We've made parts for other people's appliances for years. Now several of the brands we supply want a complete robot vacuum cleaner with its charging dock, to sell under their own names. Plan on 100,000 sets a year, built on our own lines as far as possible. It's for flats with hard floors, short carpet and pets. Tidy rows are enough, nobody needs a map on a phone. It has to get under low furniture, so 85 mm high at most, and no more than 360 mm across the body, not counting any brush that sticks out. Robot and dock together should stay under 3 kg.

It should drive at 0.25 m/s or faster, cross an 8 mm door sill, get the crumbs along skirting boards, never fall down stairs and stop when someone picks it up. Sealed suction should be 1,500 Pa or more, and the dust box should hold at least 0.3 litre. It runs at 14.8 V, like our other cordless products. Normal cleaning may draw 22 W and must last 1.6 hours on a charge. It finds the dock by itself and is full again within 8 hours. The adapter is the one we already buy: 19 V, 0.6 A, 5.5 x 2.1 mm barrel plug. It must also plug straight into the robot. The dock has to fit on 130 x 130 mm of floor and be no taller than 85 mm.

The brands do their own service and hate returns. Owners must be able to get hair off the main brush without tools, and change the battery and any side brushes with one small screwdriver. It'll go through the household safety tests, IEC 60335-2-2. Sketch me something we can tool up for.

# The design

The height limit decides most of this robot, so I start there. To cross an 8 mm sill I want a large tyre, and I take 65 mm. Its hood needs clearance over the tread and tops out at 68.5 mm. The top shell's deck ends at 73.5 mm, and foam tape and a 2.5 mm glass lid bring the total to 76.4 mm. A laser turret would add some 20 mm and make 96 mm, so it is out. Tidy rows can be driven with a gyroscope and wheel encoders, and the lid stays flat.

**Fitting it in a circle**

The wheels stand on the middle line, so that the robot turns on the spot, with the tyres between 102 and 118 mm from the centre. Between them lies the main roller, 150 mm long and 40 mm across, with its gearbox at the right end. A much longer roller would push the gearbox into the right wheel's hood.

The dust box could sit amidships and lift out of the top, or slide out at the rear. A top box needs a second opening lid above it and cuts up the glass. I choose the rear drawer, right behind the roller. The blower lies flat above the roller's front edge, the battery ahead of it, and the main board over the battery. The body comes to 320 mm long over the bumper's rubber strip.

**Keeping the nose down**

There is one caster, 116 mm ahead of the axle at its contact point. The dust box hangs behind the axle, and driving torque also lifts the nose. I estimate the robot at 2.45 kg with its centre of mass 20 mm ahead of the axle. That gives 24 N x 0.020 m = 0.48 N m to hold the nose down. Dust of 0.15 kg, 100 mm behind the axle, takes off 0.15 N m. The wheels take 0.2 N m at rated torque, so 0.33 N m is enough on level floor.

It is only enough because of a steel bar over the caster, 25 x 82 x 12 mm and 192 g. Without the bar about 0.12 N m would remain, and with a full box the nose would lift at the wheels' rated torque.

**Wheels that follow the floor**

Rigid wheels would hang in the air on a sill, so each sits on an arm that drops 27 degrees, or 25 mm at the tyre. The motor lies on the arm's pivot and its sleeve is the journal, so the lead needs little slack. A spring pulls 14.4 N (estimated) on a 26.5 mm lever: 14.4 x 26.5 / 55.8 = 6.8 N at the tyre. Each tyre carries about 10 N, so the arms rest on their upper stops until the floor falls away. At full drop a lug trips a switch, and that tells the robot it has been lifted.

I allow 4 N for rolling on carpet. Two wheels at 0.1 N m give 0.2 / 0.0325 = 6.2 N. A 5,500 rpm motor needs about 61:1 for 90 rpm. Two stages would need 12 teeth driving 94, and at module 0.8 that wheel is 75 mm across, larger than the tyre. Three stages fit a case 42 mm across at the axle. At the 0.3 N m peak, the last mesh carries 0.3 / 0.0176 = 17 N. With 5 mm of face, module 0.8 and a form factor of 0.3 that is 17 / (5 x 0.8 x 0.3) = 14 MPa, under the roughly 20 MPa that acetal and nylon teeth bear for ten million turns; at rated torque it is 5 MPa. The motor gives about 2.3 mN m at rated load, allowing 0.73 for the gears, or 1.3 W out of 3.6 W in. Steel axles run in sintered bushes.

**Dirt and air**

The bristles reach 1 mm into the floor and the soft blades 0.5 mm. At 1,250 rpm and 0.04 N m the roller sweeps with 2 N at its tips. Its motor gives about 6.5 W out of 10.8 W in, so its gear case is glass-filled nylon. Two side brushes at 150 rpm throw crumbs inward. Their tufts reach 40 mm past the rim.

Air goes through the roller's throat, a flap, the box, a mesh, foam and a pleated filter, then over the top to the blower and out at the left. A 52 mm impeller at 18,000 rpm has a tip speed of 49 m/s. Density times speed squared is 2,900 Pa, and a small centrifugal wheel holds about 0.6 of that, 1,700 Pa. The bought unit is rated at 1,800 Pa sealed. Foam gaskets close the ports, and a soft lip seals the filter tray.

**Power and the way home**

22 W for 1.6 h is 35.2 Wh, or 2.4 Ah at 14.8 V. Four 18650 cells of 2.6 Ah do it in a block of 37 x 37 x 70 mm. The pack feeds everything through a fuse and a rocker switch. The charger gives 0.5 A at up to 16.8 V, or 8.4 W of the adapter's 11.4 W.

The dock sends three coded infrared beams, and three receivers behind the bumper's dark window steer by them. Two sprung contacts 70 mm apart meet plates under the nose. They are 6 mm wide on 18 mm plates, which forgives about 5 mm sideways. The caster climbs into a trough whose floor is 2.6 mm high, and each contact then presses with about 0.12 N/mm x 6.8 mm = 0.8 N. The dock's front feet stand 96 mm from its back, beyond the contacts at 92 mm, so the nose doesn't tip it.

The bumper covers the front half and moves 4 mm onto two switches. Six cliff sensors look down, two at the nose, two outside the tyres and ahead of the axle, and one behind each tyre. Without the last two, the robot could only back over floor that it has just crossed. That rule fails when someone has set it in the dock by hand near a stair, since it leaves backward. The rear sensors sit 51 mm behind the axle. Braking at rated torque, 6.2 N on 2.45 kg, gives 2.5 m/s², which stops the robot from 0.31 m/s in 0.31² / (2 x 2.5) = 0.019 m, or 19 mm. Forward that is 4 mm too long, since the nose sensors sit only 15 mm ahead of the caster's contact. The robot must brake harder, or they must move forward.

**Making and building it**

At 100,000 a year nearly every plastic shape pays for a mould; only the roller's core and blades are extruded and sawn. Most mouldings are ABS with walls of about 2 mm and 0.6 degrees of draft. The dust box is clear polycarbonate, so the owner sees when it is full. Contacts are stamped brass, soft sheets are die-cut, the pinions of the wheels and side brushes are hobbed brass, and the roller's is sintered bronze. Motors, blower, pack, switches, bushes, filter mesh, pleated filter and glass are bought.

Caster, charging plates and battery socket go into the chassis from below. The rest of its inside comes from above: sensors, wheel arms under their hoods, side drives, roller housing, blower and ducts, then the main board. The top shell follows, then bumper, bottom cover, battery, roller and brushes. Leads end in plugs along the board's edges, and the touch board's lead has a 200 mm loop so that the shell can stand beside the chassis.

For service, two catches free the roller's guard by fingertip. Two screws open the battery hatch, and one holds each side brush.

**Against the brief**

- Height 85 mm: met, 76.4 mm. Width 360 mm: met, 320 mm.
- Mass 3 kg: 2.6 kg estimated with the dock, to be weighed.
- Speed 0.25 m/s: met, 0.31 m/s at rated load.
- Sill 8 mm: open, since the nose can lift on it, as worked out below; after that change, to be tested. Skis on the caster fork and a ramp ahead of the roller guard lead it over.
- Skirting boards: the tufts reach them, pick-up to be tested.
- Short carpet and pet hair: to be tested.
- Tidy rows: to be tested; the gyroscope isn't in the model yet.
- Stairs and lifting: sensors and switches are in place, but the forward stop is missed, as worked out above. After that change, stopping distance to be tested.
- Suction 1,500 Pa: blower rated at 1,800 Pa, to be tested at the roller with all seals. Above the latch the seam of the box's lid has no seal, and a slit of about 0.4 x 24 mm lets in some air; a foam strip should close it.
- Dust box 0.3 litre: met, about 0.38 litre (182 cm² x 27.5 mm, less 0.12 litre for filter well, latch and the flap's swing).
- 14.8 V: met. 22 W and 1.6 h: the pack holds 38.5 Wh against 35.2 Wh, to be tested. With every motor at its rating it draws 41 W and lasts 0.9 h, so normal cleaning needs the blower turned down, how far to be worked out.
- Charge in 8 hours: 2.6 / 0.5 = 5.2 h plus the taper, to be tested. The adapter fits dock and robot.
- Finding the dock: to be tested.
- Dock 130 x 130 x 85 mm: met by the dock itself, 111 x 117 x 75 mm. The adapter's plug goes in at the back, where it and the bend of its cord may take 13 mm more, to be tested. A straight plug is usually longer: tell me which yours has, as it may need an angled one.
- Service: met, by hand for the roller, with one small cross-head screwdriver for the rest.
- 100,000 a year: the processes suit it, but cavities, cycle times and the share of your own lines aren't worked out yet.
- IEC 60335-2-2: to be tested.

The weak spots are my own trade-offs. At peak torque the two wheels make 0.6 N m, more than the nose's 0.33 N m, so it can lift when the robot shoves against something. That stays open: an 8 mm sill meets the tyres 21 mm ahead of the axle, and crawling up it with a full box takes 25.5 N x 0.021 m = 0.54 N m. The nose needs more weight, or the tail a skid. The steel bar is dead mass. The roller housing doesn't float, so thick carpet loads the roller. The filter tray's seal grips hard, and I expect some 14 N to lift the tray out.

design.py (build123d, millimetres) builds the pieces and their assembly, and ends with product, the parts list, where each made piece names the folder of its shop programs. Its other words: bodies: what moves as one, the first standing still; joins: how the copies of a body hold; joints: a tree, each at 0 in the pose drawn; stops: copies that meet at the end of a range; couples: gears, screws, belts and cables; followers: pushed along until they touch; rolls: how it runs on the floor; springs: their two ends; cables: drawn only; order: each copy with the way it comes from, and how far; show: about six seconds of the product at work; along: threaded on before the wire is fixed; beside: lies by the product; yearly: how many are made in a year; spec: the ratings, loads, sizes and flows of such a product; drives: what moves each axis; tools: tool points with their payload. Part 1 of 4:

FILE: design.py
"""Round robot vacuum with its contact dock. The robot drives toward -x; its left side is -y."""
import math
from functools import cache

from build123d import *


# ---- Mouldings
WALL = 2
DRAFT, DEEP_DRAFT = 0.6, 1
CORNER_R, ROOT_R = WALL / 2, WALL / 4  # inside corners between walls, and at the roots of ribs and posts
GATE_ROOM = 0.6  # left free for the stub of a gate
SHUT_OFF = 3  # lean of an edge along which the halves of a mould shut on each other
PILOT = {1.9: 1.5, 2.2: 1.75, 2.6: 2.05, 2.9: 2.3}  # cored holes for thread-forming screws
PIN_BORE, EYE_BORE = 1.98, 1.99  # grip a 2 mm steel pin; the second in polycarbonate
BOARD = 1.6
SMALL_BOARD = 1.0

# ---- Body
BODY_R = 157.2
SKIRT_Z = 20  # lower edge of the side walls
CREASE_Z = 69.5
RIM_R, RIM_Z = 151.5, 75.3
HEIGHT = 76
LID_R, GLASS_D, GLASS_ROOM = 148, 295, 1.05
GLASS_T, TAPE_T = 2.5, 0.4
DECK_Z = 71.5  # underside of the deck that carries the lid
LID_Z = DECK_Z + WALL
SHELL_X = 2  # front end of the side walls
STRIP_X, STRIP_L, STRIP_W = -88, 68, 24
FLOOR_Z, FLOOR_TOP = 18, 20
FLOOR_R, NOSE_R = 154.6, 147
FRONT_WALL_R, FRONT_WALL_Z = 146.2, 43.5
UNDER_Z, COVER_R, COVER_RIM_Z = 10, 147, 15.4
COVER_BOSS_Z, HEAD_SEAT_Z, COVER_GATE = 13.6, 12.2, (58, 8)
TOWER_Z = 55  # where chassis towers meet the top shell's bosses

# ---- Exhaust vent; switch panel on the right wall
VENT_ANGLE, VENT_Z = -70, 47
VENT_COLUMNS, VENT_ROWS, VENT_PITCH, VENT_HOLE = 14, 11, 5.7, 1.7
PANEL_ANGLE, PANEL_R, PANEL_Z = 69, 152.7, 45
PANEL_HALF, PANEL_TOP, PANEL_WALL = 20.5, 10, 2.2
ROCKER_AT, JACK_AT = -9, 10
ROCKER_CUT, JACK_HOLE = (13.5, 8.5), 8.2

# ---- Bumper, about its own centre
BUMPER_X, BUMPER_TRAVEL = -3, 4
BUMPER_R, BUMPER_IN, BUMPER_EDGE = 158.3, 156.1, 149.5
BUMPER_Z, LIP_Z, LIP_R = 17.8, 26, 159.2
WINDOW_Z, WINDOW_END, WINDOW_T = (36.5, 58.5), -29, 2
BUFFER_Z, BUFFER_R, BUFFER_SEAT = (28.8, 34.6), 159.8, 157.6
RETAINER_Z, RETAINER_IN, RETAINER_BOSS_Z = 15.7, 146, 19.4
RETAINER_SCREW_R, RETAINER_ANGLES = 152.3, (97, 132, 160, 200, 228, 263)
BUMPER_SPRING_Y, BUMPER_SPRING_Z, BUMPER_SPRING_X = 30, 24, (-155, -145)
PUSHER_Y, PUSHER_X = 74.5, -127.1

# ---- Bin and its bay
BAY_X, BAY_Y, BAY_SLANT, BAY_WALL = 48, 71.5, 45, 2.6
BIN_X, BIN_Z, BIN_SEAM, BIN_TOP = 50.3, 21.5, 53, 68.8
BIN_R, BIN_Y = 157.1, 73.2
RAIL_X, RAIL_Y, RAIL_L, BIN_GATE = 98, 50, 84, (98, 20)
INLET_Y, INLET_Z = 45, (27, 39.5)
OUTLET_Y, OUTLET_Z = 34, (60, 66)
INLET_FOAM, OUTLET_FOAM = 4, 5  # the gaskets' free thickness; the outlet's also takes up the play of the lid
HINGE_X, HINGE_Y, HINGE_Z, HINGE_L, HINGE_EYE = 46, 53, 53.1, 24, 10  # the bin's eye lies between two of the lid
LID_BORE, LID_OPEN = 2.2, 213  # the lid swings round until its top edge lies on the bin's front
HINGE_RIBS, MULLIONS = (55.5, 62), (-20.4, -6.8, 6.8, 20.4)
FLAP_X, FLAP_Z = 54.2, 47
FILTER_X, FILTER_Y, FILTER_Z, REST_RUN = (80, 128), 45, 38, 42
NICHE_X, NICHE_Y, LATCH_LIFT, TOOTH_X = (139.5, 154.2), 15, 3, (140.1, 143.3)
FINGER_Y, FINGER_Z = 12, (24, 36.5)  # the opening under the latch's lip

# ---- Wheel arms, each with its x from pivot to axle and its z outward from the motor's face
WHEEL_D, WHEEL_W, RIM_D = 65, 16, 56
AXLE_Z, PIVOT_Z, ARM_Y, ARM_DROP = WHEEL_D / 2, 38, 119.5, 27
WHEEL_STAGES = [(0.5, 12, 46), (0.6, 12, 52), (0.8, 12, 44)]  # module, driving and driven teeth
ROLLER_STAGES = [(0.6, 15, 62), (0.6, 20, 30)]
SIDE_STAGES = [(0.5, 12, 42)] * 3
SHIFT, BACKLASH = 0.3, 0.12  # in modules
GATE_TRACK, GEAR_GATE = (4, 10, 0.4), 3.4  # bore, outside and depth of the groove in which a gear's gate runs; the gate's radius


def shafts(stages):
    """Distance of each shaft of a train from its motor."""
    return [sum(m * (a + b) / 2 for m, a, b in stages[:k]) for k in range(len(stages) + 1)]


def ratio(stages):
    return math.prod(b / a for _, a, b in stages)


WHEEL_SHAFTS, ROLLER_SHAFTS = shafts(WHEEL_STAGES), shafts(ROLLER_STAGES)
SIDE_SHAFTS = [x - shafts(SIDE_STAGES)[-1] for x in shafts(SIDE_STAGES)]
ARM_L = WHEEL_SHAFTS[-1]
ARM_SLOPE = math.degrees(math.asin((PIVOT_Z - AXLE_Z) / ARM_L))
PIVOT_X = -ARM_L * math.cos(math.radians(ARM_SLOPE))
CASE_WALL, CASE_DEPTH, CASE_R = 1.8, 11.2, (14.5, 21)
CASE_EAR_Z, MOTOR_SEAT, BUSH_END = 8.8, 1.5, -4.2
CASE_SCREWS = [(-8.5, 0), (ARM_L + 20.5, -14), (ARM_L + 20.5, 14)]
JOURNALS = [(14.25, 117.7), (13.95, 99.5)]  # radius and y of the sleeve's two saddles
ARCH_SHIFTS = (-0.12, 0.12)  # the hood's two arches stand against the spring's pull, so that the loaded arm runs straight
SADDLE_Z, SADDLE_REACH = PIVOT_Z - 8, 21  # top of the chassis' saddles; the hood's outer one reaches so far behind the pivot
LUG_R, LUG_T = 26.5, 3
WHEEL_FACE = -17.5  # inboard face of the wheel
AXLE_D, AXLE_END_D, AXLE_FLATS = 5.96, 3.96, 4
AXLE_STEPS = (-13.5, -4.7, 2.1, 7.1, 10.9)  # wheel's end, journal from, gear from, gear to, far end
AXLE_HUB = 11  # the axle gear is gated on its hub, outside the bush
AXLE_TAP, AXLE_DRILL, COLLAR_D, COLLAR_Z = 7.5, 9.5, 7.2, (1, 1.9)
HOOD_X, HOOD_Y, HOOD_Z, FOOT_T = (-73, 36), (98.5, 135), 57, 2.5
HOOD_SCREWS = [(-36, 94), (2, 139.5), (40.5, 116)]
WHEEL_SPRING_Y, WHEEL_SPRING_Z, SPRING_POST_X = 127.5, PIVOT_Z + LUG_R, 14

# ---- Side brushes
BRUSH_X, BRUSH_Y, BRUSH_ARMS = -88, 96, 4
BRUSH_TURN = 5
BRUSH_DROOP, BRUSH_Z, BRUSH_ARM_R = 12, 9.5, 24
TUFT_D, TUFT_L, TUFT_FROM = 3, 56, 16
SIDE_CASE_R, SIDE_WALL, SIDE_DEPTH, SIDE_STEP = 13.2, 1.6, 13, 3.6
SIDE_FEET = [(-37.5, -16.5), (-37.5, 16.5)]
SIDE_SCREWS = [(-24, -15), (-24, 15)]
BRUSH_HEX = 5  # across flats
BRUSH_FLANGE_Z = (6.5, 8.2)
OUTPUT_JOURNAL = 5.92  # of the brush and roller gears, in 6 mm bushes

# ---- Roller
ROLLER_X, ROLLER_Z, ROLLER_D, ROLLER_L = 12, 19, 40, 150  # the bristles reach 1 mm into the floor, the blades 0.5
ROLLER_TUFTS, ROLLER_TUFT_PITCH, ROLLER_PIN_D = 29, 5, 2.96
CORE_D, CORE_BORE, CAP_D, PEG = 20, 7.6, 26, 4.2
TUNNEL_R, TUNNEL_Y, TUNNEL_Z = 20.5, (-83.5, 81), 7
DRIVE_Y, DRIVE_LEAN = 83, 120
DRIVE_SCREWS = [(-19.5, 27), (27.5, 41.5), (-23, 56)]  # x and z; the first two reach the housing
ROLLER_OPENING = (-13.1, 37.1)
SKID_X, SKID_Y = (-26, -14.4), (-95, 82)  # the bottom cover's ramp ahead of the guard
HOUSING_SCREWS = [(-17, -30), (-17, 30), (41, -58), (41, 58)]
SNAP_Y, SNAP_W, BLOCK_Y, BLOCK_W = 68, 10.6, (-87.5, -82), 12
SNAP_T, BARB, LEDGE_Z = (1.6, 1.1), 0.9, FLOOR_TOP + 0.2  # a catch's arm at its root and its tip; its barb stands out from the root
SNAP_WINDOW, FINGER_ROOM = (5, 12), (18, 16)  # in the housing's flange; in the bottom cover, behind each rear catch
GUARD_RIB, GUARD_RIB_Z = (40.9, 1.4), 11.5

# ---- Air path
BLOWER_X, BLOWER_Z, BLOWER_H, IMPELLER_D = -24, 42.5, 14, 52
BLOWER_EARS = [(-12.5, -34), (-12.5, 34)]
BLOWER_OUTLET = (9.5, 31.5, -38)
DUCT_WALL, INTAKE_Z, INTAKE_TOP = 1.5, 58.5, 68
INTAKE_SCREWS, INTAKE_END = [(33, -42), (33, 42)], 42.2
EXHAUST_Z, EXHAUST_TOP = 42.2, 55.4
EXHAUST_OUTER = [(-14.5, -38.3), (-14.5, -66), (8, -84), (32, -90), (40, -99), (40, -147)]
EXHAUST_INNER = [(7.5, -38.3), (7.5, -55), (17, -63), (36, -67), (76, -106.5), (76, -131)]
EXHAUST_SCREWS = [(-26.5, -52), (34, -141.5)]

# ---- Caster, battery, contacts, sensors and boards
CASTER_X, CASTER_TRAIL, CASTER_D, CASTER_WELL, CASTER_TOP = -121, 5, 26, 18, 30.2
CASTER_OPENING = 39  # in the bottom cover; the roller clears it with the fork tilted in its play
BATTERY_X, BATTERY, WELL_TOP = -78.5, (37, 70, 37), 51
PLUG_BAY_X, PLUG_BAY_Y, PLUG_BAY_TOP = -43, 34, 30
PLUG_AT, PLUG_CUT = (-50, -20), (10.5, 6.1)
WEIGHT_X, WEIGHT_Z, WEIGHT, WEIGHT_SCREW_Y, WEIGHT_HOLE = -113.5, 43, (25, 82, 12), 35, 2.5
PLATE_X, PLATE_Y, PLATE, PLATE_T = -112, 35, (20, 18), 0.4
PLATE_TAG = (3, 2.5)  # width, and length that lies on the floor
FRONT_CLIFF, SIDE_CLIFF = (-131, 32.7, 76), (-24, 140.8, 0)  # x, y and turn on the right; the side ones look down outside and ahead of the tyres
REAR_CLIFF = (51, 116, 90)  # behind the tyre, for backing
SIDE_CLIFF_LIFT = 4  # keeps their screws above the bumper's retainer
CLIFF_CUP, CLIFF_SCREW, CLIFF_Z = (14.8, 9), -10.6, 21.2
CLIFF_ROOMS = [(3.15, 6.3), (-3.7, 5.2)]  # middle and length
SENSOR_Z, SHROUD_WALL, SHROUD_H, SHROUD_BACK, SHROUD_FOOT = 42, 1.2, 10.2, 2.4, 1.5
PROXIMITY_R, PROXIMITY_ANGLES = 136, (-141, 180, 141)
PROXIMITY_BOARD, PROXIMITY_FRONT = (-3.7, 9.5, 13), 15  # back, front and half width about the screw; the shroud's mouth
PROXIMITY_CELLS = [(-7.7, 5.4), (0, 7.6), (7.7, 5.4)]  # middle and width, for the LED
WALL_SENSOR, WALL_EDGE, WALL_FRONT = (-41.5, 138.6), 7.5, 8.8  # its screw on the right; the board's front edge and the shroud's mouth
WALL_CELLS = [(-3.3, 5.4), (3.3, 5.4)]
BUMP_SWITCH, BUMP_SWITCH_Z = (-117, 70), 24
DROP_SWITCH, DROP_SWITCH_Z = (-35.1, 116.2), 59
BIN_SWITCH, BIN_SWITCH_Z, BIN_SWITCH_TURN, BIN_SWITCH_PRESS = (61.8, 92.75), 24, -135, 9.8
SWITCH_PITCH, SWITCH_T, SWITCH_HINGE, SWITCH_STROKE = 6.5, 5.8, (-5.4, 5.3), 10.5
TAG_PITCH = 5.08  # a microswitch's tags, from the hinge's end: common, normally open, normally closed
MAIN_X, MAIN_Y, MAIN_Z = (-118, -58), 76, 58.3
MAIN_SCREWS = [(-110, -51), (-110, 51), (-63, -66), (-63, 66)]
KEY_Z, KEY_BOARD, KEY_SCREWS = 68, (70, 20), [(-22, -6.5), (22, 6.5)]
KEY_LAMPS = [(23, 0), (0, 0), (-19, 0)]
TOUCH_KEYS = KEY_LAMPS[::2]
SHELL_SCREWS = [(x, s * y) for x, y in [(-122, 57), (-36, 68), (18, 144), (84, 121)] for s in (-1, 1)]
GUIDES = [(-109, -78), (-109, 78)]
COVER_SCREWS = GUIDES + [(x, s * y) for x, y in [(-32, 52), (62, 104), (118, 40)] for s in (-1, 1)]
HATCH_SCREWS, HATCH_GATE = [(-72, -44), (-72, 44)], (PLUG_AT[0], 0)

# ---- Dock, about the middle of its back face
DOCK_AT, DOCK_TURN = (-299.6, -115.5), 34
DOCK_W, DOCK_L, TOWER_L, DOCK_H, CAP_Z = 111, 117, 45, 75, 72.3
DOCK_Z, DOCK_WALL, DOCK_BACK_R, DOCK_FRONT_R = 1, 1.8, 18, 12
SILL_Z, DOCK_WINDOW_X, RAMP_TIP = 11, 29, 3.6
APRON_X = (TOWER_L - 14, DOCK_L + 1)
CHANNEL, ISLAND, CHANNEL_Z, CHANNEL_DEPTH = (67, 57), (51, 41), 40, 7
GROOVE_Z, GROOVE_DEPTH = (4.4, 9.8), 3
CONTACT_X, CONTACT_TOP, CONTACT_TRAVEL, PAD_Z = 92, 14, 3, 9
CONTACT, CONTACT_T, CONTACT_R, CONTACT_FOOT = (11, 6), 0.4, 3, 2.8
DOCK_LAMP = (TOWER_L / 2, 18)
DOCK_JACK_Z, DOCK_BOARD_Z, DOCK_BASE_Z = 14.2, 42, 2.6
DOCK_SCREWS, DOCK_BOARD_SCREWS = [(22, -43), (22, 43)], [(31, -24), (31, 24)]
BEAM_X, BEAM_PITCH, BEAM_SLIT, MASK_X, MASK_Y = 28.6, 7, 1.6, (25.4, 42.2), 20
DOCK_FEET = [(12, -30), (12, 30), (96, -38), (96, 38)]
DOCK_RIB, DOCK_RIB_END = 1.2, 97

SIDES = (-1, 1)


# ======================================================================== sketches and features
def sin(a):
    return math.sin(math.radians(a))


def cos(a):
    return math.cos(math.radians(a))


def rect(x0, x1, y0, y1, r=0):
    with BuildSketch(mode=Mode.PRIVATE) as s:
        with Locations(((x0 + x1) / 2, (y0 + y1) / 2)):
            Rectangle(abs(x1 - x0), abs(y1 - y0))
        if r:
            fillet(s.vertices(), r)
    return s.sketch


def centred(length, width, r=0, at=(0, 0)):
    return rect(at[0] - length / 2, at[0] + length / 2, at[1] - width / 2, at[1] + width / 2, r)


def disc(d, *centres, bore=0):
    with BuildSketch(mode=Mode.PRIVATE) as s:
        with Locations(*(centres or [(0, 0)])):
            Circle(d / 2)
            if bore:
                Circle(bore / 2, mode=Mode.SUBTRACT)
    return s.sketch


def poly(*points, r=0):
    turn = sum(a[0] * b[1] - b[0] * a[1] for a, b in zip(points, points[1:] + points[:1]))
    with BuildSketch(mode=Mode.PRIVATE) as s:
        Polygon(*(points if turn > 0 else points[::-1]), align=None)
        if r:
            fillet(s.vertices(), r)
    return s.sketch


def slot(a, b, width):
    with BuildSketch(mode=Mode.PRIVATE) as s:
        SlotCenterPoint(((a[0] + b[0]) / 2, (a[1] + b[1]) / 2), b, width)
    return s.sketch


def hexagon(flats):
    with BuildSketch(mode=Mode.PRIVATE) as s:
        RegularPolygon(flats / 2, 6, major_radius=False)
    return s.sketch


def hull(x0, r0, x1, r1):
    """Two circles on the x axis and their common tangents."""
    c = (r0 - r1) / (x1 - x0)
    n = math.sqrt(1 - c * c)
    with BuildSketch(mode=Mode.PRIVATE) as s:
        with BuildLine():
            ThreePointArc((x0 + r0 * c, r0 * n), (x0 - r0, 0), (x0 + r0 * c, -r0 * n))
            Line((x0 + r0 * c, -r0 * n), (x1 + r1 * c, -r1 * n))
            ThreePointArc((x1 + r1 * c, -r1 * n), (x1 + r1, 0), (x1 + r1 * c, r1 * n))
            Line((x1 + r1 * c, r1 * n), (x0 + r0 * c, r0 * n))
        make_face()
    return s.sketch


def sector(r0, r1, a0, a1):
    with BuildSketch(mode=Mode.PRIVATE) as s:
        with BuildLine():
            inner, outer = (CenterArc((0, 0), r, a0, a1 - a0) for r in (r0, r1))
            Line(inner @ 0, outer @ 0)
            Line(inner @ 1, outer @ 1)
        make_face()
    return s.sketch


def grown(outline, amount):
    with BuildSketch(mode=Mode.PRIVATE) as s:
        add(outline)
        offset(amount=amount, kind=Kind.INTERSECTION)
    return s.sketch


def eased(outline, r, where=lambda v: True):
    with BuildSketch(mode=Mode.PRIVATE) as s:
        add(outline)
        fillet([v for v in s.vertices() if where(v)], r)
    return s.sketch


def flipped(points, side):
    return [(x, side * y) for x, y in points]


def prism(outline, z0, z1, taper=DRAFT, on=Plane.XY):
    """The outline at z0, extruded to z1; it narrows on the way by the draft angle."""
    solids = []
    for face in outline.faces():
        solid = Solid.extrude(face.moved(Location((0, 0, z0))), (0, 0, z1 - z0))
        if taper:
            walls = [f for f in solid.faces() if abs(f.normal_at().Z) < 0.1]
            solid = solid.draft(walls, Plane((0, 0, z0), z_dir=(0, 0, z1 - z0)), taper)
        solids.append(solid.moved(on.location))
    return solids[0] if len(solids) == 1 else Compound(solids)


def turned(*profile, start=0, sweep=360):
    """A profile of (radius, z) revolved about z."""
    return Solid.revolve(poly(*profile).face().moved(Plane.XZ.location), sweep, Axis.Z).moved(Rot(0, 0, start))


def pad(outline, z0, z1, taper=DRAFT, on=Plane.XY):
    add(prism(outline, z0, z1, taper, on).solids())


def pocket(outline, z0, z1, taper=DRAFT, on=Plane.XY):
    add(prism(outline, z0, z1, taper, on).solids(), mode=Mode.SUBTRACT)


def plate(outline, z0, z1, on=Plane.XY):
    pad(outline, z0, z1, 0, on)


def pierce(outline, z0, z1, on=Plane.XY):
    pocket(outline, z0, z1, 0, on)


def rounded(outline, z0, z1, r, taper=DRAFT):
    """A prism with its edges rounded, but for those at z0: the room of a pocket, or the wall round it."""
    bodies = prism(outline, z0, z1, taper).solids()
    return Compound([body.fillet(r, [e for e in body.edges() if abs(e.center().Z - z0) > 0.01]) for body in bodies])


def rooted(outline, z0, z1, r, crown=0):
    """A wall, rib or post with a fillet round its root at z0; crown rounds its other edges."""
    floor = prism(centred(400, 400), z0, z0 - math.copysign(1, z1 - z0), 0)
    whole = floor.fuse(*(rounded(outline, z0, z1, crown) if crown else prism(outline, z0, z1)).solids()).solid()
    root = [e for e in whole.edges() if abs(e.center().Z - z0) < 0.01 and e.length < 399]
    return Compound(whole.fillet(r, root).cut(floor).solids())


def round_inside(builder, r, where):
    """Rounds the inside corners of the part, where the middle of the edge meets that condition."""
    faces = {}
    for face in builder.faces():
        for edge in face.edges():
            faces.setdefault(edge, []).append(face)
    corners = []
    for edge, pair in faces.items():
        if len(pair) == 2 and where(middle := edge @ 0.5):
            a, b = (face.normal_at(middle) for face in pair)
            if a.get_angle(b) > 30 and builder.part.is_inside(middle + (a - b).normalized() * 0.05):
                corners.append(edge)
    fillet(corners, r)


def cut(*solids):
    add([s for shape in solids for s in shape.solids()], mode=Mode.SUBTRACT)


def bores(d, places, z0, z1, lead=0.25, on=Plane.XY):
    """Pin holes from z0 to z1 with a lead-in at z0."""
    way = math.copysign(lead, z1 - z0)
    pin = turned((0, z0), (d / 2 + lead, z0), (d / 2, z0 + way), (d / 2, z1), (0, z1))
    cut(*[pin.moved(on.location * Location(at)) for at in places])


def cored(d, places, z0, z1):
    """Screw holes from z0 to z1 with draft; d is their mean size."""
    pocket(disc(round(d + abs(z1 - z0) * math.tan(math.radians(DEEP_DRAFT)), 2), *places), z0, z1, DEEP_DRAFT)


ALONG_X = Plane.YZ  # sketch in y and z, extruded along +x
ACROSS = Plane.XZ  # sketch in x and z, extruded along -y


# ======================================================================== outer shells
def bay_outline(x, y):
    """Plan of the bin's bay: a front face at x, 2 y wide, and flanks that run out past the rim."""
    run = 80
    far = y + run * math.tan(math.radians(BAY_SLANT))
    return poly((x, -y), (x + run, -far), (180, -far), (180, far), (x + run, far), (x, y))


def radial(angle, z):
    """A plane that faces outward at that angle, with its y upward."""
    return Plane((0, 0, z), x_dir=(-sin(angle), cos(angle), 0), z_dir=(cos(angle), sin(angle), 0))


@cache
def vent_pins():
    """The vent's openings: rows of slanted slots with a row of dots between each two."""
    rise = VENT_PITCH / 2
    u0, v0 = -(VENT_COLUMNS - 1) * rise, -(VENT_ROWS - 1) * rise / 2
    slash, dot = slot((0, 0), (rise, rise), VENT_HOLE).face(), disc(VENT_HOLE).face()
    faces = []
    for row in range(VENT_ROWS):
        for k in range(row % 2, 2 * VENT_COLUMNS - 1, 2):
            at = Location((u0 + k * rise, v0 + row * rise))
            if row % 3 == 0 and k < 2 * VENT_COLUMNS - 2:
                faces.append(slash.moved(at))
            elif row % 3 != 1 or k == 0:
                faces.append(dot.moved(at))
    wall = radial(VENT_ANGLE, VENT_Z).offset(BODY_R - 3)
    return Compound([Solid.extrude(face.moved(Pos(0, 9, 0) * wall.location), (0, -20, 0)) for face in faces])  # along the slide's pull


def panel_notch():
    """The switch panel's notch in the wall; it narrows upward with the shell's draft."""
    foot = SKIRT_Z - PANEL_Z
    return poly((-PANEL_HALF, foot), (PANEL_HALF, foot), (PANEL_HALF - 0.4, PANEL_TOP), (0.4 - PANEL_HALF, PANEL_TOP))


def make_switch_panel():
    """Stands in a kerb of the chassis, inside the body's circle; two grooves of the top shell slide down over it."""
    with BuildPart() as panel:
        plate(rect(-PANEL_HALF - 3, PANEL_HALF + 3, SKIRT_Z - PANEL_Z, CREASE_Z - 0.6 - PANEL_Z, 1), 0, -PANEL_WALL)
        pierce(centred(*ROCKER_CUT, at=(ROCKER_AT, 0)) + disc(JACK_HOLE, (JACK_AT, 0)), 0, -PANEL_WALL)
    return panel.part


def make_top_shell():
    lean = (CREASE_Z - SKIRT_Z) * math.tan(math.radians(0.55))
    with BuildPart() as shell:
        add(turned((BODY_R - lean, SKIRT_Z), (BODY_R, CREASE_Z), (RIM_R, RIM_Z), (LID_R + 0.65, HEIGHT - 0.3), (GLASS_D / 2 + GLASS_ROOM, LID_Z),
                   (LID_R - 3, LID_Z), (LID_R - 3, DECK_Z), (LID_R + 2.2, DECK_Z), (RIM_R - 0.7, LID_Z - 0.4),
                   (BODY_R - 2.6, CREASE_Z - 0.5), (BODY_R - 2.6 + lean, SKIRT_Z)))
        round_inside(shell, 0.8, lambda p: p.Z < LID_Z - 0.1)
        round_inside(shell, ROOT_R, lambda p: p.Z > LID_Z - 0.1)  # under the glass's edge
        inside = turned((0, SKIRT_Z), (BODY_R - 1.3, SKIRT_Z), (BODY_R - 1.3, CREASE_Z), (RIM_R, LID_Z + 0.5), (0, LID_Z + 0.5))
        back = PANEL_R - PANEL_WALL - 0.1
        for s in SIDES:  # grooves for the switch panel
            hook = poly((back, s * (PANEL_HALF + 0.5)), (back, s * (PANEL_HALF + 3.15)), (BODY_R, s * (PANEL_HALF + 3.15)), (BODY_R, s * (PANEL_HALF + 5.3)),
                        (back - 2.2, s * (PANEL_HALF + 5.3)), (back - 2.2, s * (PANEL_HALF + 0.5)))
            add(prism(hook.moved(Rot(0, 0, PANEL_ANGLE)), LID_Z, SKIRT_Z + 12) & inside)
        pierce(panel_notch(), PANEL_R, BODY_R + 1, radial(PANEL_ANGLE, PANEL_Z))
        pocket(rect(-170, SHELL_X + 0.5, -170, 170), SKIRT_Z, HEIGHT + 1)
        pocket(bay_outline(BAY_X, BAY_Y + 0.9), SKIRT_Z - 1, BIN_TOP + 0.4)
        plate(disc(2 * LID_R), DECK_Z, LID_Z)
        add(rooted(sector(LID_R - 2.6, LID_R - 0.6, 129, 231), DECK_Z, WINDOW_Z[1] - 1, ROOT_R))  # light baffle behind the bumper
        pad(disc(6.2, *SHELL_SCREWS), DECK_Z, TOWER_Z)  # screw bosses
        cored(PILOT[2.9] - 0.1, SHELL_SCREWS, TOWER_Z, DECK_Z)
        keys = [(STRIP_X + x, y) for x, y in KEY_SCREWS]
        plate(disc(4.6, *keys), DECK_Z, KEY_Z + SMALL_BOARD)
        bores(PILOT[1.9], keys, KEY_Z + SMALL_BOARD, LID_Z)
        for x in (70, 100, 130):  # ribs over the bin
            half = min(math.sqrt((LID_R - 3) ** 2 - x * x) - 25, BAY_Y + x - BAY_X - 3)
            add(rooted(centred(1.2, 2 * half, at=(x, 0)), DECK_Z, BIN_TOP + 0.4, ROOT_R))
        pierce(disc(7, *[(STRIP_X + x, y) for x, y in KEY_LAMPS]), DECK_Z, LID_Z)
        cut(vent_pins())
    return shell.part


def strip_outline(play=0.0):
    half = (STRIP_L - STRIP_W) / 2
    return slot((-half, 0), (half, 0), STRIP_W + 2 * play)


def make_lid():
    """Toughened glass, white on its back, bought to size with a ground edge."""
    with BuildPart() as lid:
        plate(disc(GLASS_D), 0, GLASS_T)
        fillet(lid.edges().sort_by(Axis.Z)[-1], 0.6)
        with Locations((STRIP_X, 0)):
            pierce(strip_outline(GLASS_ROOM), 0, GLASS_T)
    return lid.part


def make_lid_tape():
    """Foam with adhesive on both faces: the glass's soft bed, which takes up the deck's greater expansion."""
    return sheet_piece(disc(GLASS_D - 5, bore=GLASS_D - 43), TAPE_T)


def make_touch_strip():
    with BuildPart() as strip:
        plate(strip_outline(), 0, TAPE_T + GLASS_T)
        fillet(strip.faces().sort_by(Axis.Z)[-1].edges(), 0.4)
    return strip.part


def round_back(ring, r):
    """A ring with its two inner edges rounded, and so the corners of its seat."""
    return ring.fillet(r, ring.edges().filter_by(GeomType.CIRCLE).sort_by(SortBy.RADIUS)[:2])


def window_band(r1, play=0.0):
    """The window's shape out to that radius: well rounded at its upper corners, its long edges bevelled for the mould."""
    r0, (z0, z1) = BUMPER_R - WINDOW_T, (WINDOW_Z[0] - play, WINDOW_Z[1] + play)
    inner, outer = 0.08 * WINDOW_T, 0.08 * (r1 - BUMPER_R)
    side = rect(-170, WINDOW_END + play, z0 - 0.15, z1 + 0.15)
    side = eased(eased(side, 8, lambda v: v.X > -100 and v.Y > 50), 2, lambda v: v.X > -100 and v.Y < 40)
    return prism(side, -170, 170, 0, ACROSS) & round_back(turned((r0, z0 + inner), (r1, z0 - outer), (r1, z1 + outer), (r0, z1 - inner)), 0.8)


def buffer_band(play=0.0):
    z0, z1 = BUFFER_Z[0] - play, BUFFER_Z[1] + play
    band = turned((BUFFER_SEAT, z0 + 0.15), (BUFFER_R - 0.6, z0), (BUFFER_R, z0 + 0.6), (BUFFER_R, z1 - 0.6), (BUFFER_R - 0.6, z1), (BUFFER_SEAT, z1 - 0.15))
    return band & prism(rect(-170, WINDOW_END + play, -170, 170), 0, HEIGHT, 0)


def window_openings():
    """What the sensors see through: three long openings between two mullions."""
    z0, z1 = WINDOW_Z[0] + 3, WINDOW_Z[1] - 3
    band = turned((153, z0 + 0.3), (159, z0 - 0.3), (159, z1 + 0.3), (153, z1 - 0.3), start=101.5, sweep=157)
    return band.cut(*prism(rect(42, 47, 30, 65) + rect(-47, -42, 30, 65), -140, -165, DRAFT, ALONG_X).solids())


RETAINER_SCREWS = [(RETAINER_SCREW_R * cos(a), RETAINER_SCREW_R * sin(a)) for a in RETAINER_ANGLES]


def make_bumper():
    frame = BUMPER_R - WINDOW_T - 1.2
    with BuildPart() as bumper:
        add(turned((BUMPER_IN, BUMPER_Z), (LIP_R - 0.5, BUMPER_Z), (LIP_R, BUMPER_Z + 0.8), (LIP_R, LIP_Z - 1), (BUMPER_R, LIP_Z),
                   (BUMPER_R, CREASE_Z + 0.5), (RIM_R + 1.6, RIM_Z - 0.1), (BUMPER_EDGE, HEIGHT - 0.3), (BUMPER_EDGE, LID_Z + 0.4),
                   (RIM_R + 0.7, LID_Z - 0.3), (BUMPER_IN, CREASE_Z - 0.4), start=90, sweep=180))
        round_inside(bumper, WALL, lambda p: CREASE_Z - 1 < p.Z < LID_Z)  # behind the bevel
        add(turned((BUMPER_IN + 0.5, WINDOW_Z[0] - 4), (frame, WINDOW_Z[0] - 1), (frame, WINDOW_Z[1] + 1), (BUMPER_IN + 0.5, WINDOW_Z[1] + 4),
                   start=99, sweep=162))  # frame behind the window
        for x, y in RETAINER_SCREWS:  # bosses, drawn out to the wall along the mould's pull
            reach = math.sqrt((BUMPER_IN + 1) ** 2 - (abs(y) - 2.8) ** 2)
            boss = prism(rect(y - 2.3, y + 2.3, BUMPER_Z, RETAINER_BOSS_Z + 6), x + 2.3, -reach, -DRAFT, ALONG_X)
            add(boss & prism(disc(2 * BUMPER_IN + 1, bore=2 * RETAINER_SCREW_R - 5), RETAINER_BOSS_Z, HEIGHT, 0))
        bores(PILOT[2.2], RETAINER_SCREWS, RETAINER_BOSS_Z, RETAINER_BOSS_Z + 5.4)
        inside = prism(disc(2 * BUMPER_IN + 2), BUMPER_Z, HEIGHT, 0)
        seat = BUMPER_SPRING_X[0] - BUMPER_X
        for s in SIDES:  # spring seats and switch pushers
            spring = (s * BUMPER_SPRING_Y, BUMPER_SPRING_Z)
            add(prism(disc(6.5, spring), -157, seat, DRAFT, ALONG_X) & inside)
            pad(disc(3.8, spring), seat, seat + 5, 2, ALONG_X)
            add(prism(centred(2.4, 5, at=(s * PUSHER_Y, BUMP_SWITCH_Z + SWITCH_T / 2)), -141, PUSHER_X - BUMPER_X, DRAFT, ALONG_X) & inside)
        cut(window_band(LIP_R, 0.15))
        cut(buffer_band(0.1))
        cut(window_openings())
    return bumper.part


def make_bumper_window():
    with BuildPart() as window:
        add(window_band(BUMPER_R))
    return window.part


def make_buffer_strip():
    with BuildPart() as strip:
        add(buffer_band())
    return strip.part


def bin_outline(inset=0.0, corner=4):
    plan = bay_outline(BIN_X + inset, BIN_Y - inset * math.tan(math.radians(BAY_SLANT / 2))) & disc(2 * (BIN_R - inset))
    return eased(plan, corner - inset, lambda v: abs(v.Y) > 1)


def hinge_lug(y0, y1, *web):
    """An eye and its web; the cheeks have draft both ways from the pin's level."""
    plan = rect(30, 60, y0, y1)
    return prism(disc(5.6, (HINGE_X, HINGE_Z)) + poly(*web), -70, 70, 0, ACROSS) & (prism(plan, HINGE_Z, HINGE_Z + 12) + prism(plan, HINGE_Z, HINGE_Z - 12))


def bin_ports():
    """Debris inlet in the bin and suction outlet in its lid."""
    return rect(-INLET_Y, INLET_Y, *INLET_Z, 2), rect(-OUTLET_Y, OUTLET_Y, *OUTLET_Z, 2)


def finger_opening(reach=160):
    """Where a finger reaches the latch."""
    return prism(rect(BIN_R - 5, reach, -FINGER_Y, FINGER_Y), BIN_SEAM, FINGER_Z[0])


def wall_rib(at, length, turn=0):
    """A rib that stands on the bin's floor and flares into its wall at that place."""
    plan = eased(rect(-1, 0, -2, 2) + rect(0, length, -0.9, 0.9), ROOT_R, lambda v: abs(v.X) < 0.01 and abs(v.Y) < 1)
    pad(plan.moved(Location(at, turn)), BIN_Z + WALL - 0.5, TRAY_Z[0])


def make_bin():
    floor, front = BIN_Z + WALL, BIN_X + WALL + 0.3  # the front wall's inner face at the floor
    corner = BIN_Y - (front - BIN_X) * math.tan(math.radians(BAY_SLANT / 2))
    with BuildPart() as box:
        pad(bin_outline(), BIN_SEAM, BIN_Z)
        fillet(box.faces().sort_by(Axis.Z)[0].edges(), 1.5)
        niche = prism(rect(NICHE_X[0] - 1.5, 160, -NICHE_Y - 1.5, NICHE_Y + 1.5, 1.5), BIN_SEAM - 2, floor - 1, -DRAFT)
        cut(prism(bin_outline(WALL), BIN_SEAM, floor) - niche)
        pad(rect(BIN_X + 1, FLAP_X - 0.48, -INLET_Y - 3.5, INLET_Y + 3.5), floor - 0.5, FLAP_Z - 3)  # the flap's seat
        round_inside(box, CORNER_R, lambda p: p.Z < floor + 0.1 or p.X > NICHE_X[0] and p.Z < BIN_SEAM - 3)
        pad(rect(BIN_X - 1.6, BIN_X + 1, HINGE_L / 2 + 1 - HINGE_Y, HINGE_Y - HINGE_L / 2 - 1), BIN_SEAM, BIN_SEAM - 7)  # stiffens the rim over the inlet
        cut(rounded(rect(*NICHE_X, -NICHE_Y, NICHE_Y), BIN_SEAM - 2, floor, LATCH_WALL / 2))  # the latch's niche
        cut(finger_opening())
        pierce(rect(TOOTH_X[0] - 0.05, TOOTH_X[1] + 0.3, -4.3, 4.3), BIN_Z - 1, floor + 1)  # the gaskets press its front edge on the tooth
        for s in SIDES:
            add(rooted(centred(RAIL_L, 1.5, at=(RAIL_X, s * RAIL_Y)), BIN_Z, FLOOR_TOP, ROOT_R))  # runners
            wall_rib((front, s * (INLET_Y + 4)), FLAP_X + 3.5 - front)  # forks for the flap
            pierce(slot((FLAP_X, FLAP_Z), (FLAP_X, BIN_SEAM), 2.8), -s * (INLET_Y + 2), -s * (INLET_Y + 6), ACROSS)
            wall_rib((front + REST_RUN, s * (corner + REST_RUN)), 4.5, s * (BAY_SLANT - 90))  # rests for the filter tray
            for y in HINGE_RIBS:  # take the open lid's leverage down to the floor
                wall_rib((front, s * y), BIN_X + 9 - front)
            add(hinge_lug(s * HINGE_Y - HINGE_EYE / 2, s * HINGE_Y + HINGE_EYE / 2, (HINGE_X, BIN_SEAM), (BIN_X + 1, BIN_SEAM), (BIN_X + 1, HINGE_Z - 8.6),
                          (HINGE_X, HINGE_Z - 2.8)))
        pad(disc(4.4, BIN_GATE), BIN_Z + 0.5, FLOOR_TOP)  # takes the sprue
        pierce(disc(EYE_BORE, (HINGE_X, HINGE_Z)), -70, 70, ACROSS)
        pocket(bin_ports()[0], BIN_X - 1, FLAP_X, on=ALONG_X)
    return box.part


def lid_outlets():
    """The lid's outlet, divided by mullions."""
    return bin_ports()[1] - [centred(1.8, 20, at=(y, OUTLET_Z[0])) for y in MULLIONS]


def make_bin_lid():
    seam = BIN_SEAM + 0.2
    with BuildPart() as lid:
        pad(bin_outline(), seam, BIN_TOP)
        fillet(lid.faces().sort_by(Axis.Z)[-1].edges(), 0.8)
        pocket(bin_outline(WALL), seam, BIN_TOP - WALL)
        round_inside(lid, CORNER_R, lambda p: p.Z > BIN_TOP - WALL - 0.1)
        pocket(bin_outline(WALL - 0.45), seam, seam + 0.85, 30)  # lead-in for the tray's seal
        for s in SIDES:
            for t in SIDES:  # hinge eyes
                add(hinge_lug(s * HINGE_Y + t * (HINGE_EYE / 2 + 0.3), s * HINGE_Y + t * HINGE_L / 2, (HINGE_X, seam), (BIN_X + 1, seam),
                              (BIN_X + 1, HINGE_Z + 8.6), (HINGE_X, HINGE_Z + 2.8)))
            add(rooted(centred(40, 1.7, at=(sum(FILTER_X) / 2, s * (FILTER_Y - 2))), BIN_TOP - WALL, BIN_SEAM - 0.3, ROOT_R))  # ribs hold the filter down
        pierce(disc(LID_BORE, (HINGE_X, HINGE_Z)), -70, 70, ACROSS)
        for y in MULLIONS:  # ribs brace the wall under the outlet
            pad(rect(BIN_X + 1, BIN_X + 9, y - 0.8, y + 0.8), BIN_TOP - WALL, BIN_SEAM + 2.2)
        pierce(lid_outlets(), BIN_X - 1, BIN_X + WALL + 0.2, ALONG_X)
    return lid.part


def brush_arms():
    """A plane square to each arm of a side brush, which droops toward the floor."""
    return [Plane((0, 0, BRUSH_Z), x_dir=(-sin(a), cos(a), 0), z_dir=(cos(a) * cos(BRUSH_DROOP), sin(a) * cos(BRUSH_DROOP), -sin(BRUSH_DROOP)))
            for a in range(0, 360, 360 // BRUSH_ARMS)]


@cache
def make_brush_core():
    """The hard middle of a side brush: a hexagon socket, the screw's seat, and a flange whose holes key the soft hub."""
    z0, z1 = BRUSH_FLANGE_Z
    with BuildPart() as core:
        add(turned((0, 4), (4.4, 4), (4.5, z0), (8.2, z0), (8.2, z1), (4.5, z1), (4.4, 14.6), (0, 14.6)))
        with PolarLocations(6.2, BRUSH_ARMS, 45):
            pierce(disc(2), z0, z1)
        pocket(hexagon(BRUSH_HEX + 0.1), 14.6, 8)
        pierce(disc(4.8), 4, 6)
        pierce(disc(2.4), 6, 8)
    return core.part


@cache
def make_brush_hub():
    with BuildPart() as hub:
        add(turned((4.3, 4.4), (7.8, 4.4), (10.5, 6.2), (10.7, 7.2), (10.5, 10.2), (4.3, 10.4)))
        for arm in brush_arms():
            pad(disc(5), 9, BRUSH_ARM_R, 0.8, arm)
            pierce(disc(TUFT_D), TUFT_FROM, BRUSH_ARM_R, arm)
        cut(make_brush_core())
    return hub.part


def make_tuft():
    """As it lies bent on the floor. Free, it is straight, and its tip stands 7 mm lower."""
    held, knee = BRUSH_ARM_R - TUFT_FROM, (BRUSH_Z - TUFT_D / 2) / sin(BRUSH_DROOP) - TUFT_FROM
    bend_end, tip = ((run * sin(BRUSH_DROOP), knee + run * cos(BRUSH_DROOP)) for run in (knee - held, TUFT_L - knee))
    with BuildPart() as tuft:
        with BuildLine(Plane.YZ):
            Line((0, 0), (0, held))
            TangentArc((0, held), bend_end, tangent=(0, 1))
            Line(bend_end, tip)
        with BuildSketch():
            Circle(TUFT_D / 2)
        sweep()
    return tuft.part


# ======================================================================== dock
def dock_plan(length, inset=0.0):
    half = DOCK_W / 2 - inset
    plan = eased(rect(inset, length - inset, -half, half), DOCK_BACK_R - inset, lambda v: v.X < 20)
    return eased(plan, DOCK_FRONT_R - inset, lambda v: v.X > length - inset - 1)


def tower(inset=0.0, z0=DOCK_Z, z1=CAP_Z):
    lean = (z0 - DOCK_Z) * math.tan(math.radians(DRAFT))
    return prism(dock_plan(TOWER_L, inset + lean), z0, z1)


def ramp(inset=0.0):
    """The apron: a wedge with round shoulders and a hollow front edge, a trough for the caster and a pad for each contact."""
    half = DOCK_W / 2 + 0.6 - inset
    ends = [eased(rect(-half, half, -8, top - inset), 6 - inset, lambda v: v.Y > 0).face().moved(ALONG_X.offset(x).location)
            for x, top in zip(APRON_X, (SILL_Z, RAMP_TIP))]
    plan = prism(dock_plan(DOCK_L, inset), DOCK_Z, 20) - prism(disc(400 + 2 * inset, (DOCK_L + 195.5, 0)), DOCK_Z, 20, -DRAFT)
    wedge = Solid.make_loft([f.outer_wire() for f in ends]) & plan
    trough = prism(rect(74 - inset * 0.4, 140, -13 - inset * 0.4, 13 + inset * 0.4, 6), DOCK_BASE_Z - inset, 12, -62)
    pads = [prism(centred(19 - 0.8 * inset, 13 - 0.8 * inset, 2.5, (CONTACT_X, s * PLATE_Y)), PAD_Z - inset, 3 - inset, -35) & plan for s in SIDES]
    return (wedge - trough).fuse(*pads)


def cord_ways(grow=0.0):
    """The channel round the label island, the groove along the foot and the throat between them."""
    ring = centred(CHANNEL[0] + 2 * grow, CHANNEL[1] + 2 * grow, 13 + grow, (0, CHANNEL_Z))
    ring += rect(-14 - grow, 14 + grow, GROOVE_Z[1] - 1.5 - grow, CHANNEL_Z - 20)
    ring -= centred(ISLAND[0] - 2 * grow, ISLAND[1] - 2 * grow, 7 - grow, (0, CHANNEL_Z))
    channel, low, high = prism(ring, -1, CHANNEL_DEPTH + grow, 1, ALONG_X), GROOVE_Z[0] - grow, GROOVE_Z[1] + grow
    band = (prism(centred(200, 200), low, high, 0) - tower(GROOVE_DEPTH + grow, DOCK_Z, 20)).solid()
    band = band.fillet(DOCK_WALL / 2, [e for face in band.faces().filter_by(Axis.Z) for e in face.inner_wires()[0].edges()])
    foot = prism(rect(-51 - grow, 51 + grow, low, high, 0.5 if grow else 2), -1, 16, 0.7, ALONG_X) & band
    return channel.fillet((DOCK_WALL + grow) / 2, channel.faces().sort_by(Axis.X)[-1].edges()), foot  # their floors have round corners


def groove_coves():
    """Fillets inside the tower, above and below the bulge of the foot groove."""
    low, high = GROOVE_Z[0] - DOCK_WALL, GROOVE_Z[1] + DOCK_WALL
    bulge = prism(rect(-70, 70, low, high), -1, 60, 0.7, ALONG_X)
    coves = tower(DOCK_WALL / 2) & prism(rect(0, 11, -60, 60), low - 1, high + 1, 0)
    for room in (tower(DOCK_WALL, DOCK_Z, 20) - bulge).solids():
        face = room.faces().sort_by_distance((TOWER_L / 2, 0, (low + high) / 2))[0]
        coves -= room.fillet(ROOT_R, face.edges())
    return coves - bulge

def make_dock_body():
    with BuildPart() as dock:
        add(tower())
        add(ramp())
        hollow = tower(DOCK_WALL) + ramp(DOCK_WALL)
        cut(hollow.cut(*cord_ways(DOCK_WALL)))
        round_inside(dock, DOCK_WALL / 2, lambda p: p.X < 3 and p.Z > GROOVE_Z[1] + DOCK_WALL + 0.5)  # behind the channel
        add(groove_coves())
        pierce(rect(DOCK_WINDOW_X, TOWER_L + 1, -60, 60), SILL_Z, CAP_Z)
        cut(*cord_ways())
        pierce(centred(*(v - 6 for v in ISLAND), 4, (0, CHANNEL_Z)), -1, 0.85, ALONG_X)  # label recess
        pierce(rect(-1.5, 1.5, 0, GROOVE_Z[0] + 0.5), -1, 2, ALONG_X)  # cord notch
        pierce(disc(JACK_HOLE, (0, DOCK_JACK_Z)), CHANNEL_DEPTH - 1, CHANNEL_DEPTH + 3, ALONG_X)
        pierce(disc(10.2, (0, DOCK_JACK_Z)), CHANNEL_DEPTH - 1, CHANNEL_DEPTH, ALONG_X)  # flat seat for the jack's flange
        for s in SIDES:
            pierce(centred(CONTACT[0] + 0.6, CONTACT[1] + 0.6, at=(CONTACT_X, s * PLATE_Y)), 5, PAD_Z + 1)
    return dock.part


def behind_dock_window():
    return prism(rect(-5, DOCK_WINDOW_X + 0.7, -90, 90), SILL_Z, CAP_Z, 0.55)


def make_dock_window():
    with BuildPart() as window:
        add(tower(0, SILL_Z) - tower(DOCK_WALL, SILL_Z))
        cut(behind_dock_window())
    return window.part


def make_dock_cap():
    lean = (CAP_Z - DOCK_Z) * math.tan(math.radians(DRAFT))
    with BuildPart() as cap:
        plate(dock_plan(TOWER_L, lean - 0.3), CAP_Z, DOCK_H)
        chamfer(cap.faces().sort_by(Axis.Z)[-1].edges(), 1.4)
        pierce(dock_plan(TOWER_L, lean + 3.8), DOCK_H - 0.4, DOCK_H)  # sunk top panel
        pierce(slot((DOCK_LAMP[0], -DOCK_LAMP[1]), DOCK_LAMP, 1), DOCK_H - 0.8, DOCK_H)  # lamp line
        pierce(disc(2, DOCK_LAMP), CAP_Z, DOCK_H)
        plate((dock_plan(TOWER_L, lean + DOCK_WALL + 0.2) - dock_plan(TOWER_L, lean + DOCK_WALL + 1.5)) & rect(11, 60, -60, 60), CAP_Z, CAP_Z - 2.6)
        pad(disc(5.9, *DOCK_SCREWS), CAP_Z, CAP_Z - 12, DEEP_DRAFT)
        cored(PILOT[2.6], DOCK_SCREWS, CAP_Z - 12, CAP_Z - 4)
    return cap.part


def make_dock_contact():
    """A strip bent to an arch with a foot at each end."""
    half, foot, t, toe = CONTACT[0] / 2, PAD_Z - DOCK_WALL, CONTACT_T, CONTACT[0] / 2 + CONTACT_FOOT
    with BuildPart() as contact:
        with BuildSketch(ACROSS):
            Polygon((-toe, foot - t), (t - half, foot - t), (t - half, CONTACT_TOP - t), (half - t, CONTACT_TOP - t), (half - t, foot - t), (toe, foot - t),
                    (toe, foot), (half, foot), (half, CONTACT_TOP), (-half, CONTACT_TOP), (-half, foot), (-toe, foot), align=None)
            for z, x, r in ((CONTACT_TOP, half, CONTACT_R), (CONTACT_TOP - t, half - t, CONTACT_R - t), (foot, half, t), (foot - t, half - t, 2 * t)):
                fillet([v for v in vertices() if abs(v.Y - z) < 0.01 and abs(abs(v.X) - x) < 0.01], r)
        extrude(amount=CONTACT[1] / 2, both=True)
    return contact.part


# ======================================================================== chassis and underside
def side_place(s):
    """A side gearbox on the floor, its motor inboard."""
    return Location((BRUSH_X, s * BRUSH_Y, FLOOR_TOP), (0, 0, s * 90))


def plan_of(place, points):
    return [tuple((place * Location(p)).position)[:2] for p in points]


def cliff_places(x, y, turn):
    """A left and a right cliff sensor, in plan."""
    return [Location((x, s * y, 0), (0, 0, s * turn)) for s in SIDES]


def cliff_opening(play):
    return centred(CLIFF_CUP[0] + 2 * play, CLIFF_CUP[1] + 2 * play, 1.5)


def switch_place(x, y, z, turn, flip=False):
    """A microswitch lying flat with its underside at z; flipped, its lever is hinged at the other end."""
    return Location((x, y, z), (0, 0, turn)) * (Location((0, 0, SWITCH_T), (0, 180, 0)) if flip else Location())


BUMP_SWITCHES = {s: switch_place(BUMP_SWITCH[0], s * BUMP_SWITCH[1], BUMP_SWITCH_Z, 90, s < 0) for s in SIDES}
DROP_SWITCHES = {s: switch_place(DROP_SWITCH[0], s * DROP_SWITCH[1], DROP_SWITCH_Z, 90, s < 0) for s in SIDES}
BAY_SWITCH = switch_place(*BIN_SWITCH, BIN_SWITCH_Z, BIN_SWITCH_TURN)
BLOWER_SCREWS = [(BLOWER_X + x, y) for x, y in BLOWER_EARS]
FRONT_CLIFFS, SIDE_CLIFFS, REAR_CLIFFS = (cliff_places(*at) for at in (FRONT_CLIFF, SIDE_CLIFF, REAR_CLIFF))
LOW_CLIFFS = FRONT_CLIFFS + REAR_CLIFFS  # their cups stand on the floor itself
LOW_CLIFF_SCREWS, SIDE_CLIFF_SCREWS = ([plan_of(p, [(CLIFF_SCREW, 0)])[0] for p in places] for places in (LOW_CLIFFS, SIDE_CLIFFS))
PROXIMITY_PLACES = [Rot(0, 0, a) * Pos(PROXIMITY_R, 0) for a in PROXIMITY_ANGLES]
WALL_PLACES = [Location((WALL_SENSOR[0], s * WALL_SENSOR[1], 0), (0, 0, s * 90)) for s in SIDES]
WEIGHT_SCREWS = [(WEIGHT_X, s * WEIGHT_SCREW_Y) for s in SIDES]
SIDE_FEET_SCREWS = [at for s in SIDES for at in plan_of(side_place(s), SIDE_FEET)]
FLOOR_SCREWS = HOUSING_SCREWS + SIDE_FEET_SCREWS + [at for s in SIDES for at in flipped(HOOD_SCREWS, s)]
FLOOR_RIBS = [(x, x + 1.3, -y, y) for x, y in ((-46, 78), (52, 92), (78, 104), (104, 80))] + [(52, x, y, y + 1.3) for x, y in ((108, -70.6), (128, -22.6), (128, 21.4), (108, 69.4))]
# places, top, outside, core and hole of the hollow posts, and the length of the hole
POSTS = [(SHELL_SCREWS, TOWER_Z + 1, 11.2, 7.6, 3.2, 3),
         (MAIN_SCREWS, MAIN_Z, 7.6, 4.4, PILOT[2.6], 8),
         (BLOWER_SCREWS, BLOWER_Z - 1.2, 7, 3.8, PILOT[2.6], 7),
         (EXHAUST_SCREWS, EXHAUST_Z, 7, 3.8, PILOT[2.6], 7),
         (WEIGHT_SCREWS, WEIGHT_Z, 5.8, 2.9, PILOT[2.2], 8),
         ([plan_of(p, [(0, 0)])[0] for p in PROXIMITY_PLACES + WALL_PLACES], SENSOR_Z, 5.8, 2.9, PILOT[2.2], 7)]


def switch_pins(place, z0, z1):
    """A microswitch's seat: a boss for its screw, and a shouldered pin that locates it."""
    screw, pin = plan_of(place, [(s * SWITCH_PITCH / 2, 0) for s in SIDES])
    pad(disc(4.4, screw), z0, z1, DEEP_DRAFT)
    bores(PILOT[1.9], [screw], z1, z1 - 5)
    with Locations(pin):
        add(turned((0, z0), (1.9, z0), (1.8, z1), (0.95, z1), (0.95, z1 + 3), (0.7, z1 + 3.4), (0, z1 + 3.4)))


def battery_well(grow=0.0):
    return centred(BATTERY[0] + 1.2 + 2 * grow, BATTERY[1] + 1.6 + 2 * grow, 1.5 + grow, (BATTERY_X, 0))


def plug_bay(grow=0.0):
    """Behind the battery's well: room for its lead, and for two fingers at its plug."""
    return rect(BATTERY_X, PLUG_BAY_X + grow, -PLUG_BAY_Y - grow, PLUG_BAY_Y + grow, 1.5 + grow)


def panel_kerbs():
    """Behind and in front of the switch panel's foot."""
    back, half = PANEL_R - PANEL_WALL - 0.1, PANEL_HALF + 3.15
    kerbs = rect(back - 1.6, PANEL_R - 0.7, -half - 1.6, half + 1.6) - rect(back, 160, -half, half), rect(PANEL_R + 0.1, PANEL_R + 1.4, -10, 10)
    return [kerb.moved(Rot(0, 0, PANEL_ANGLE)) for kerb in kerbs]


def roller_opening():
    return (rect(*ROLLER_OPENING, -96, 97.5) + rect(0, BAY_X - BAY_WALL, -INLET_Y - 2.6, INLET_Y + 2.6) + rect(-16, 0, DRIVE_Y - 0.5, 97.5))


def wheel_opening(s, front):
    return rect(-41.2, HOOD_X[1] - WALL, s * (HOOD_Y[0] + WALL), s * ARM_Y) + rect(front, HOOD_X[1] - WALL, s * (ARM_Y - 0.4), s * (HOOD_Y[1] - WALL))


def bay_windows():
    return prism(bin_ports()[0] + bin_ports()[1], BAY_X - BAY_WALL - 1, BAY_X + 1, 0, ALONG_X)
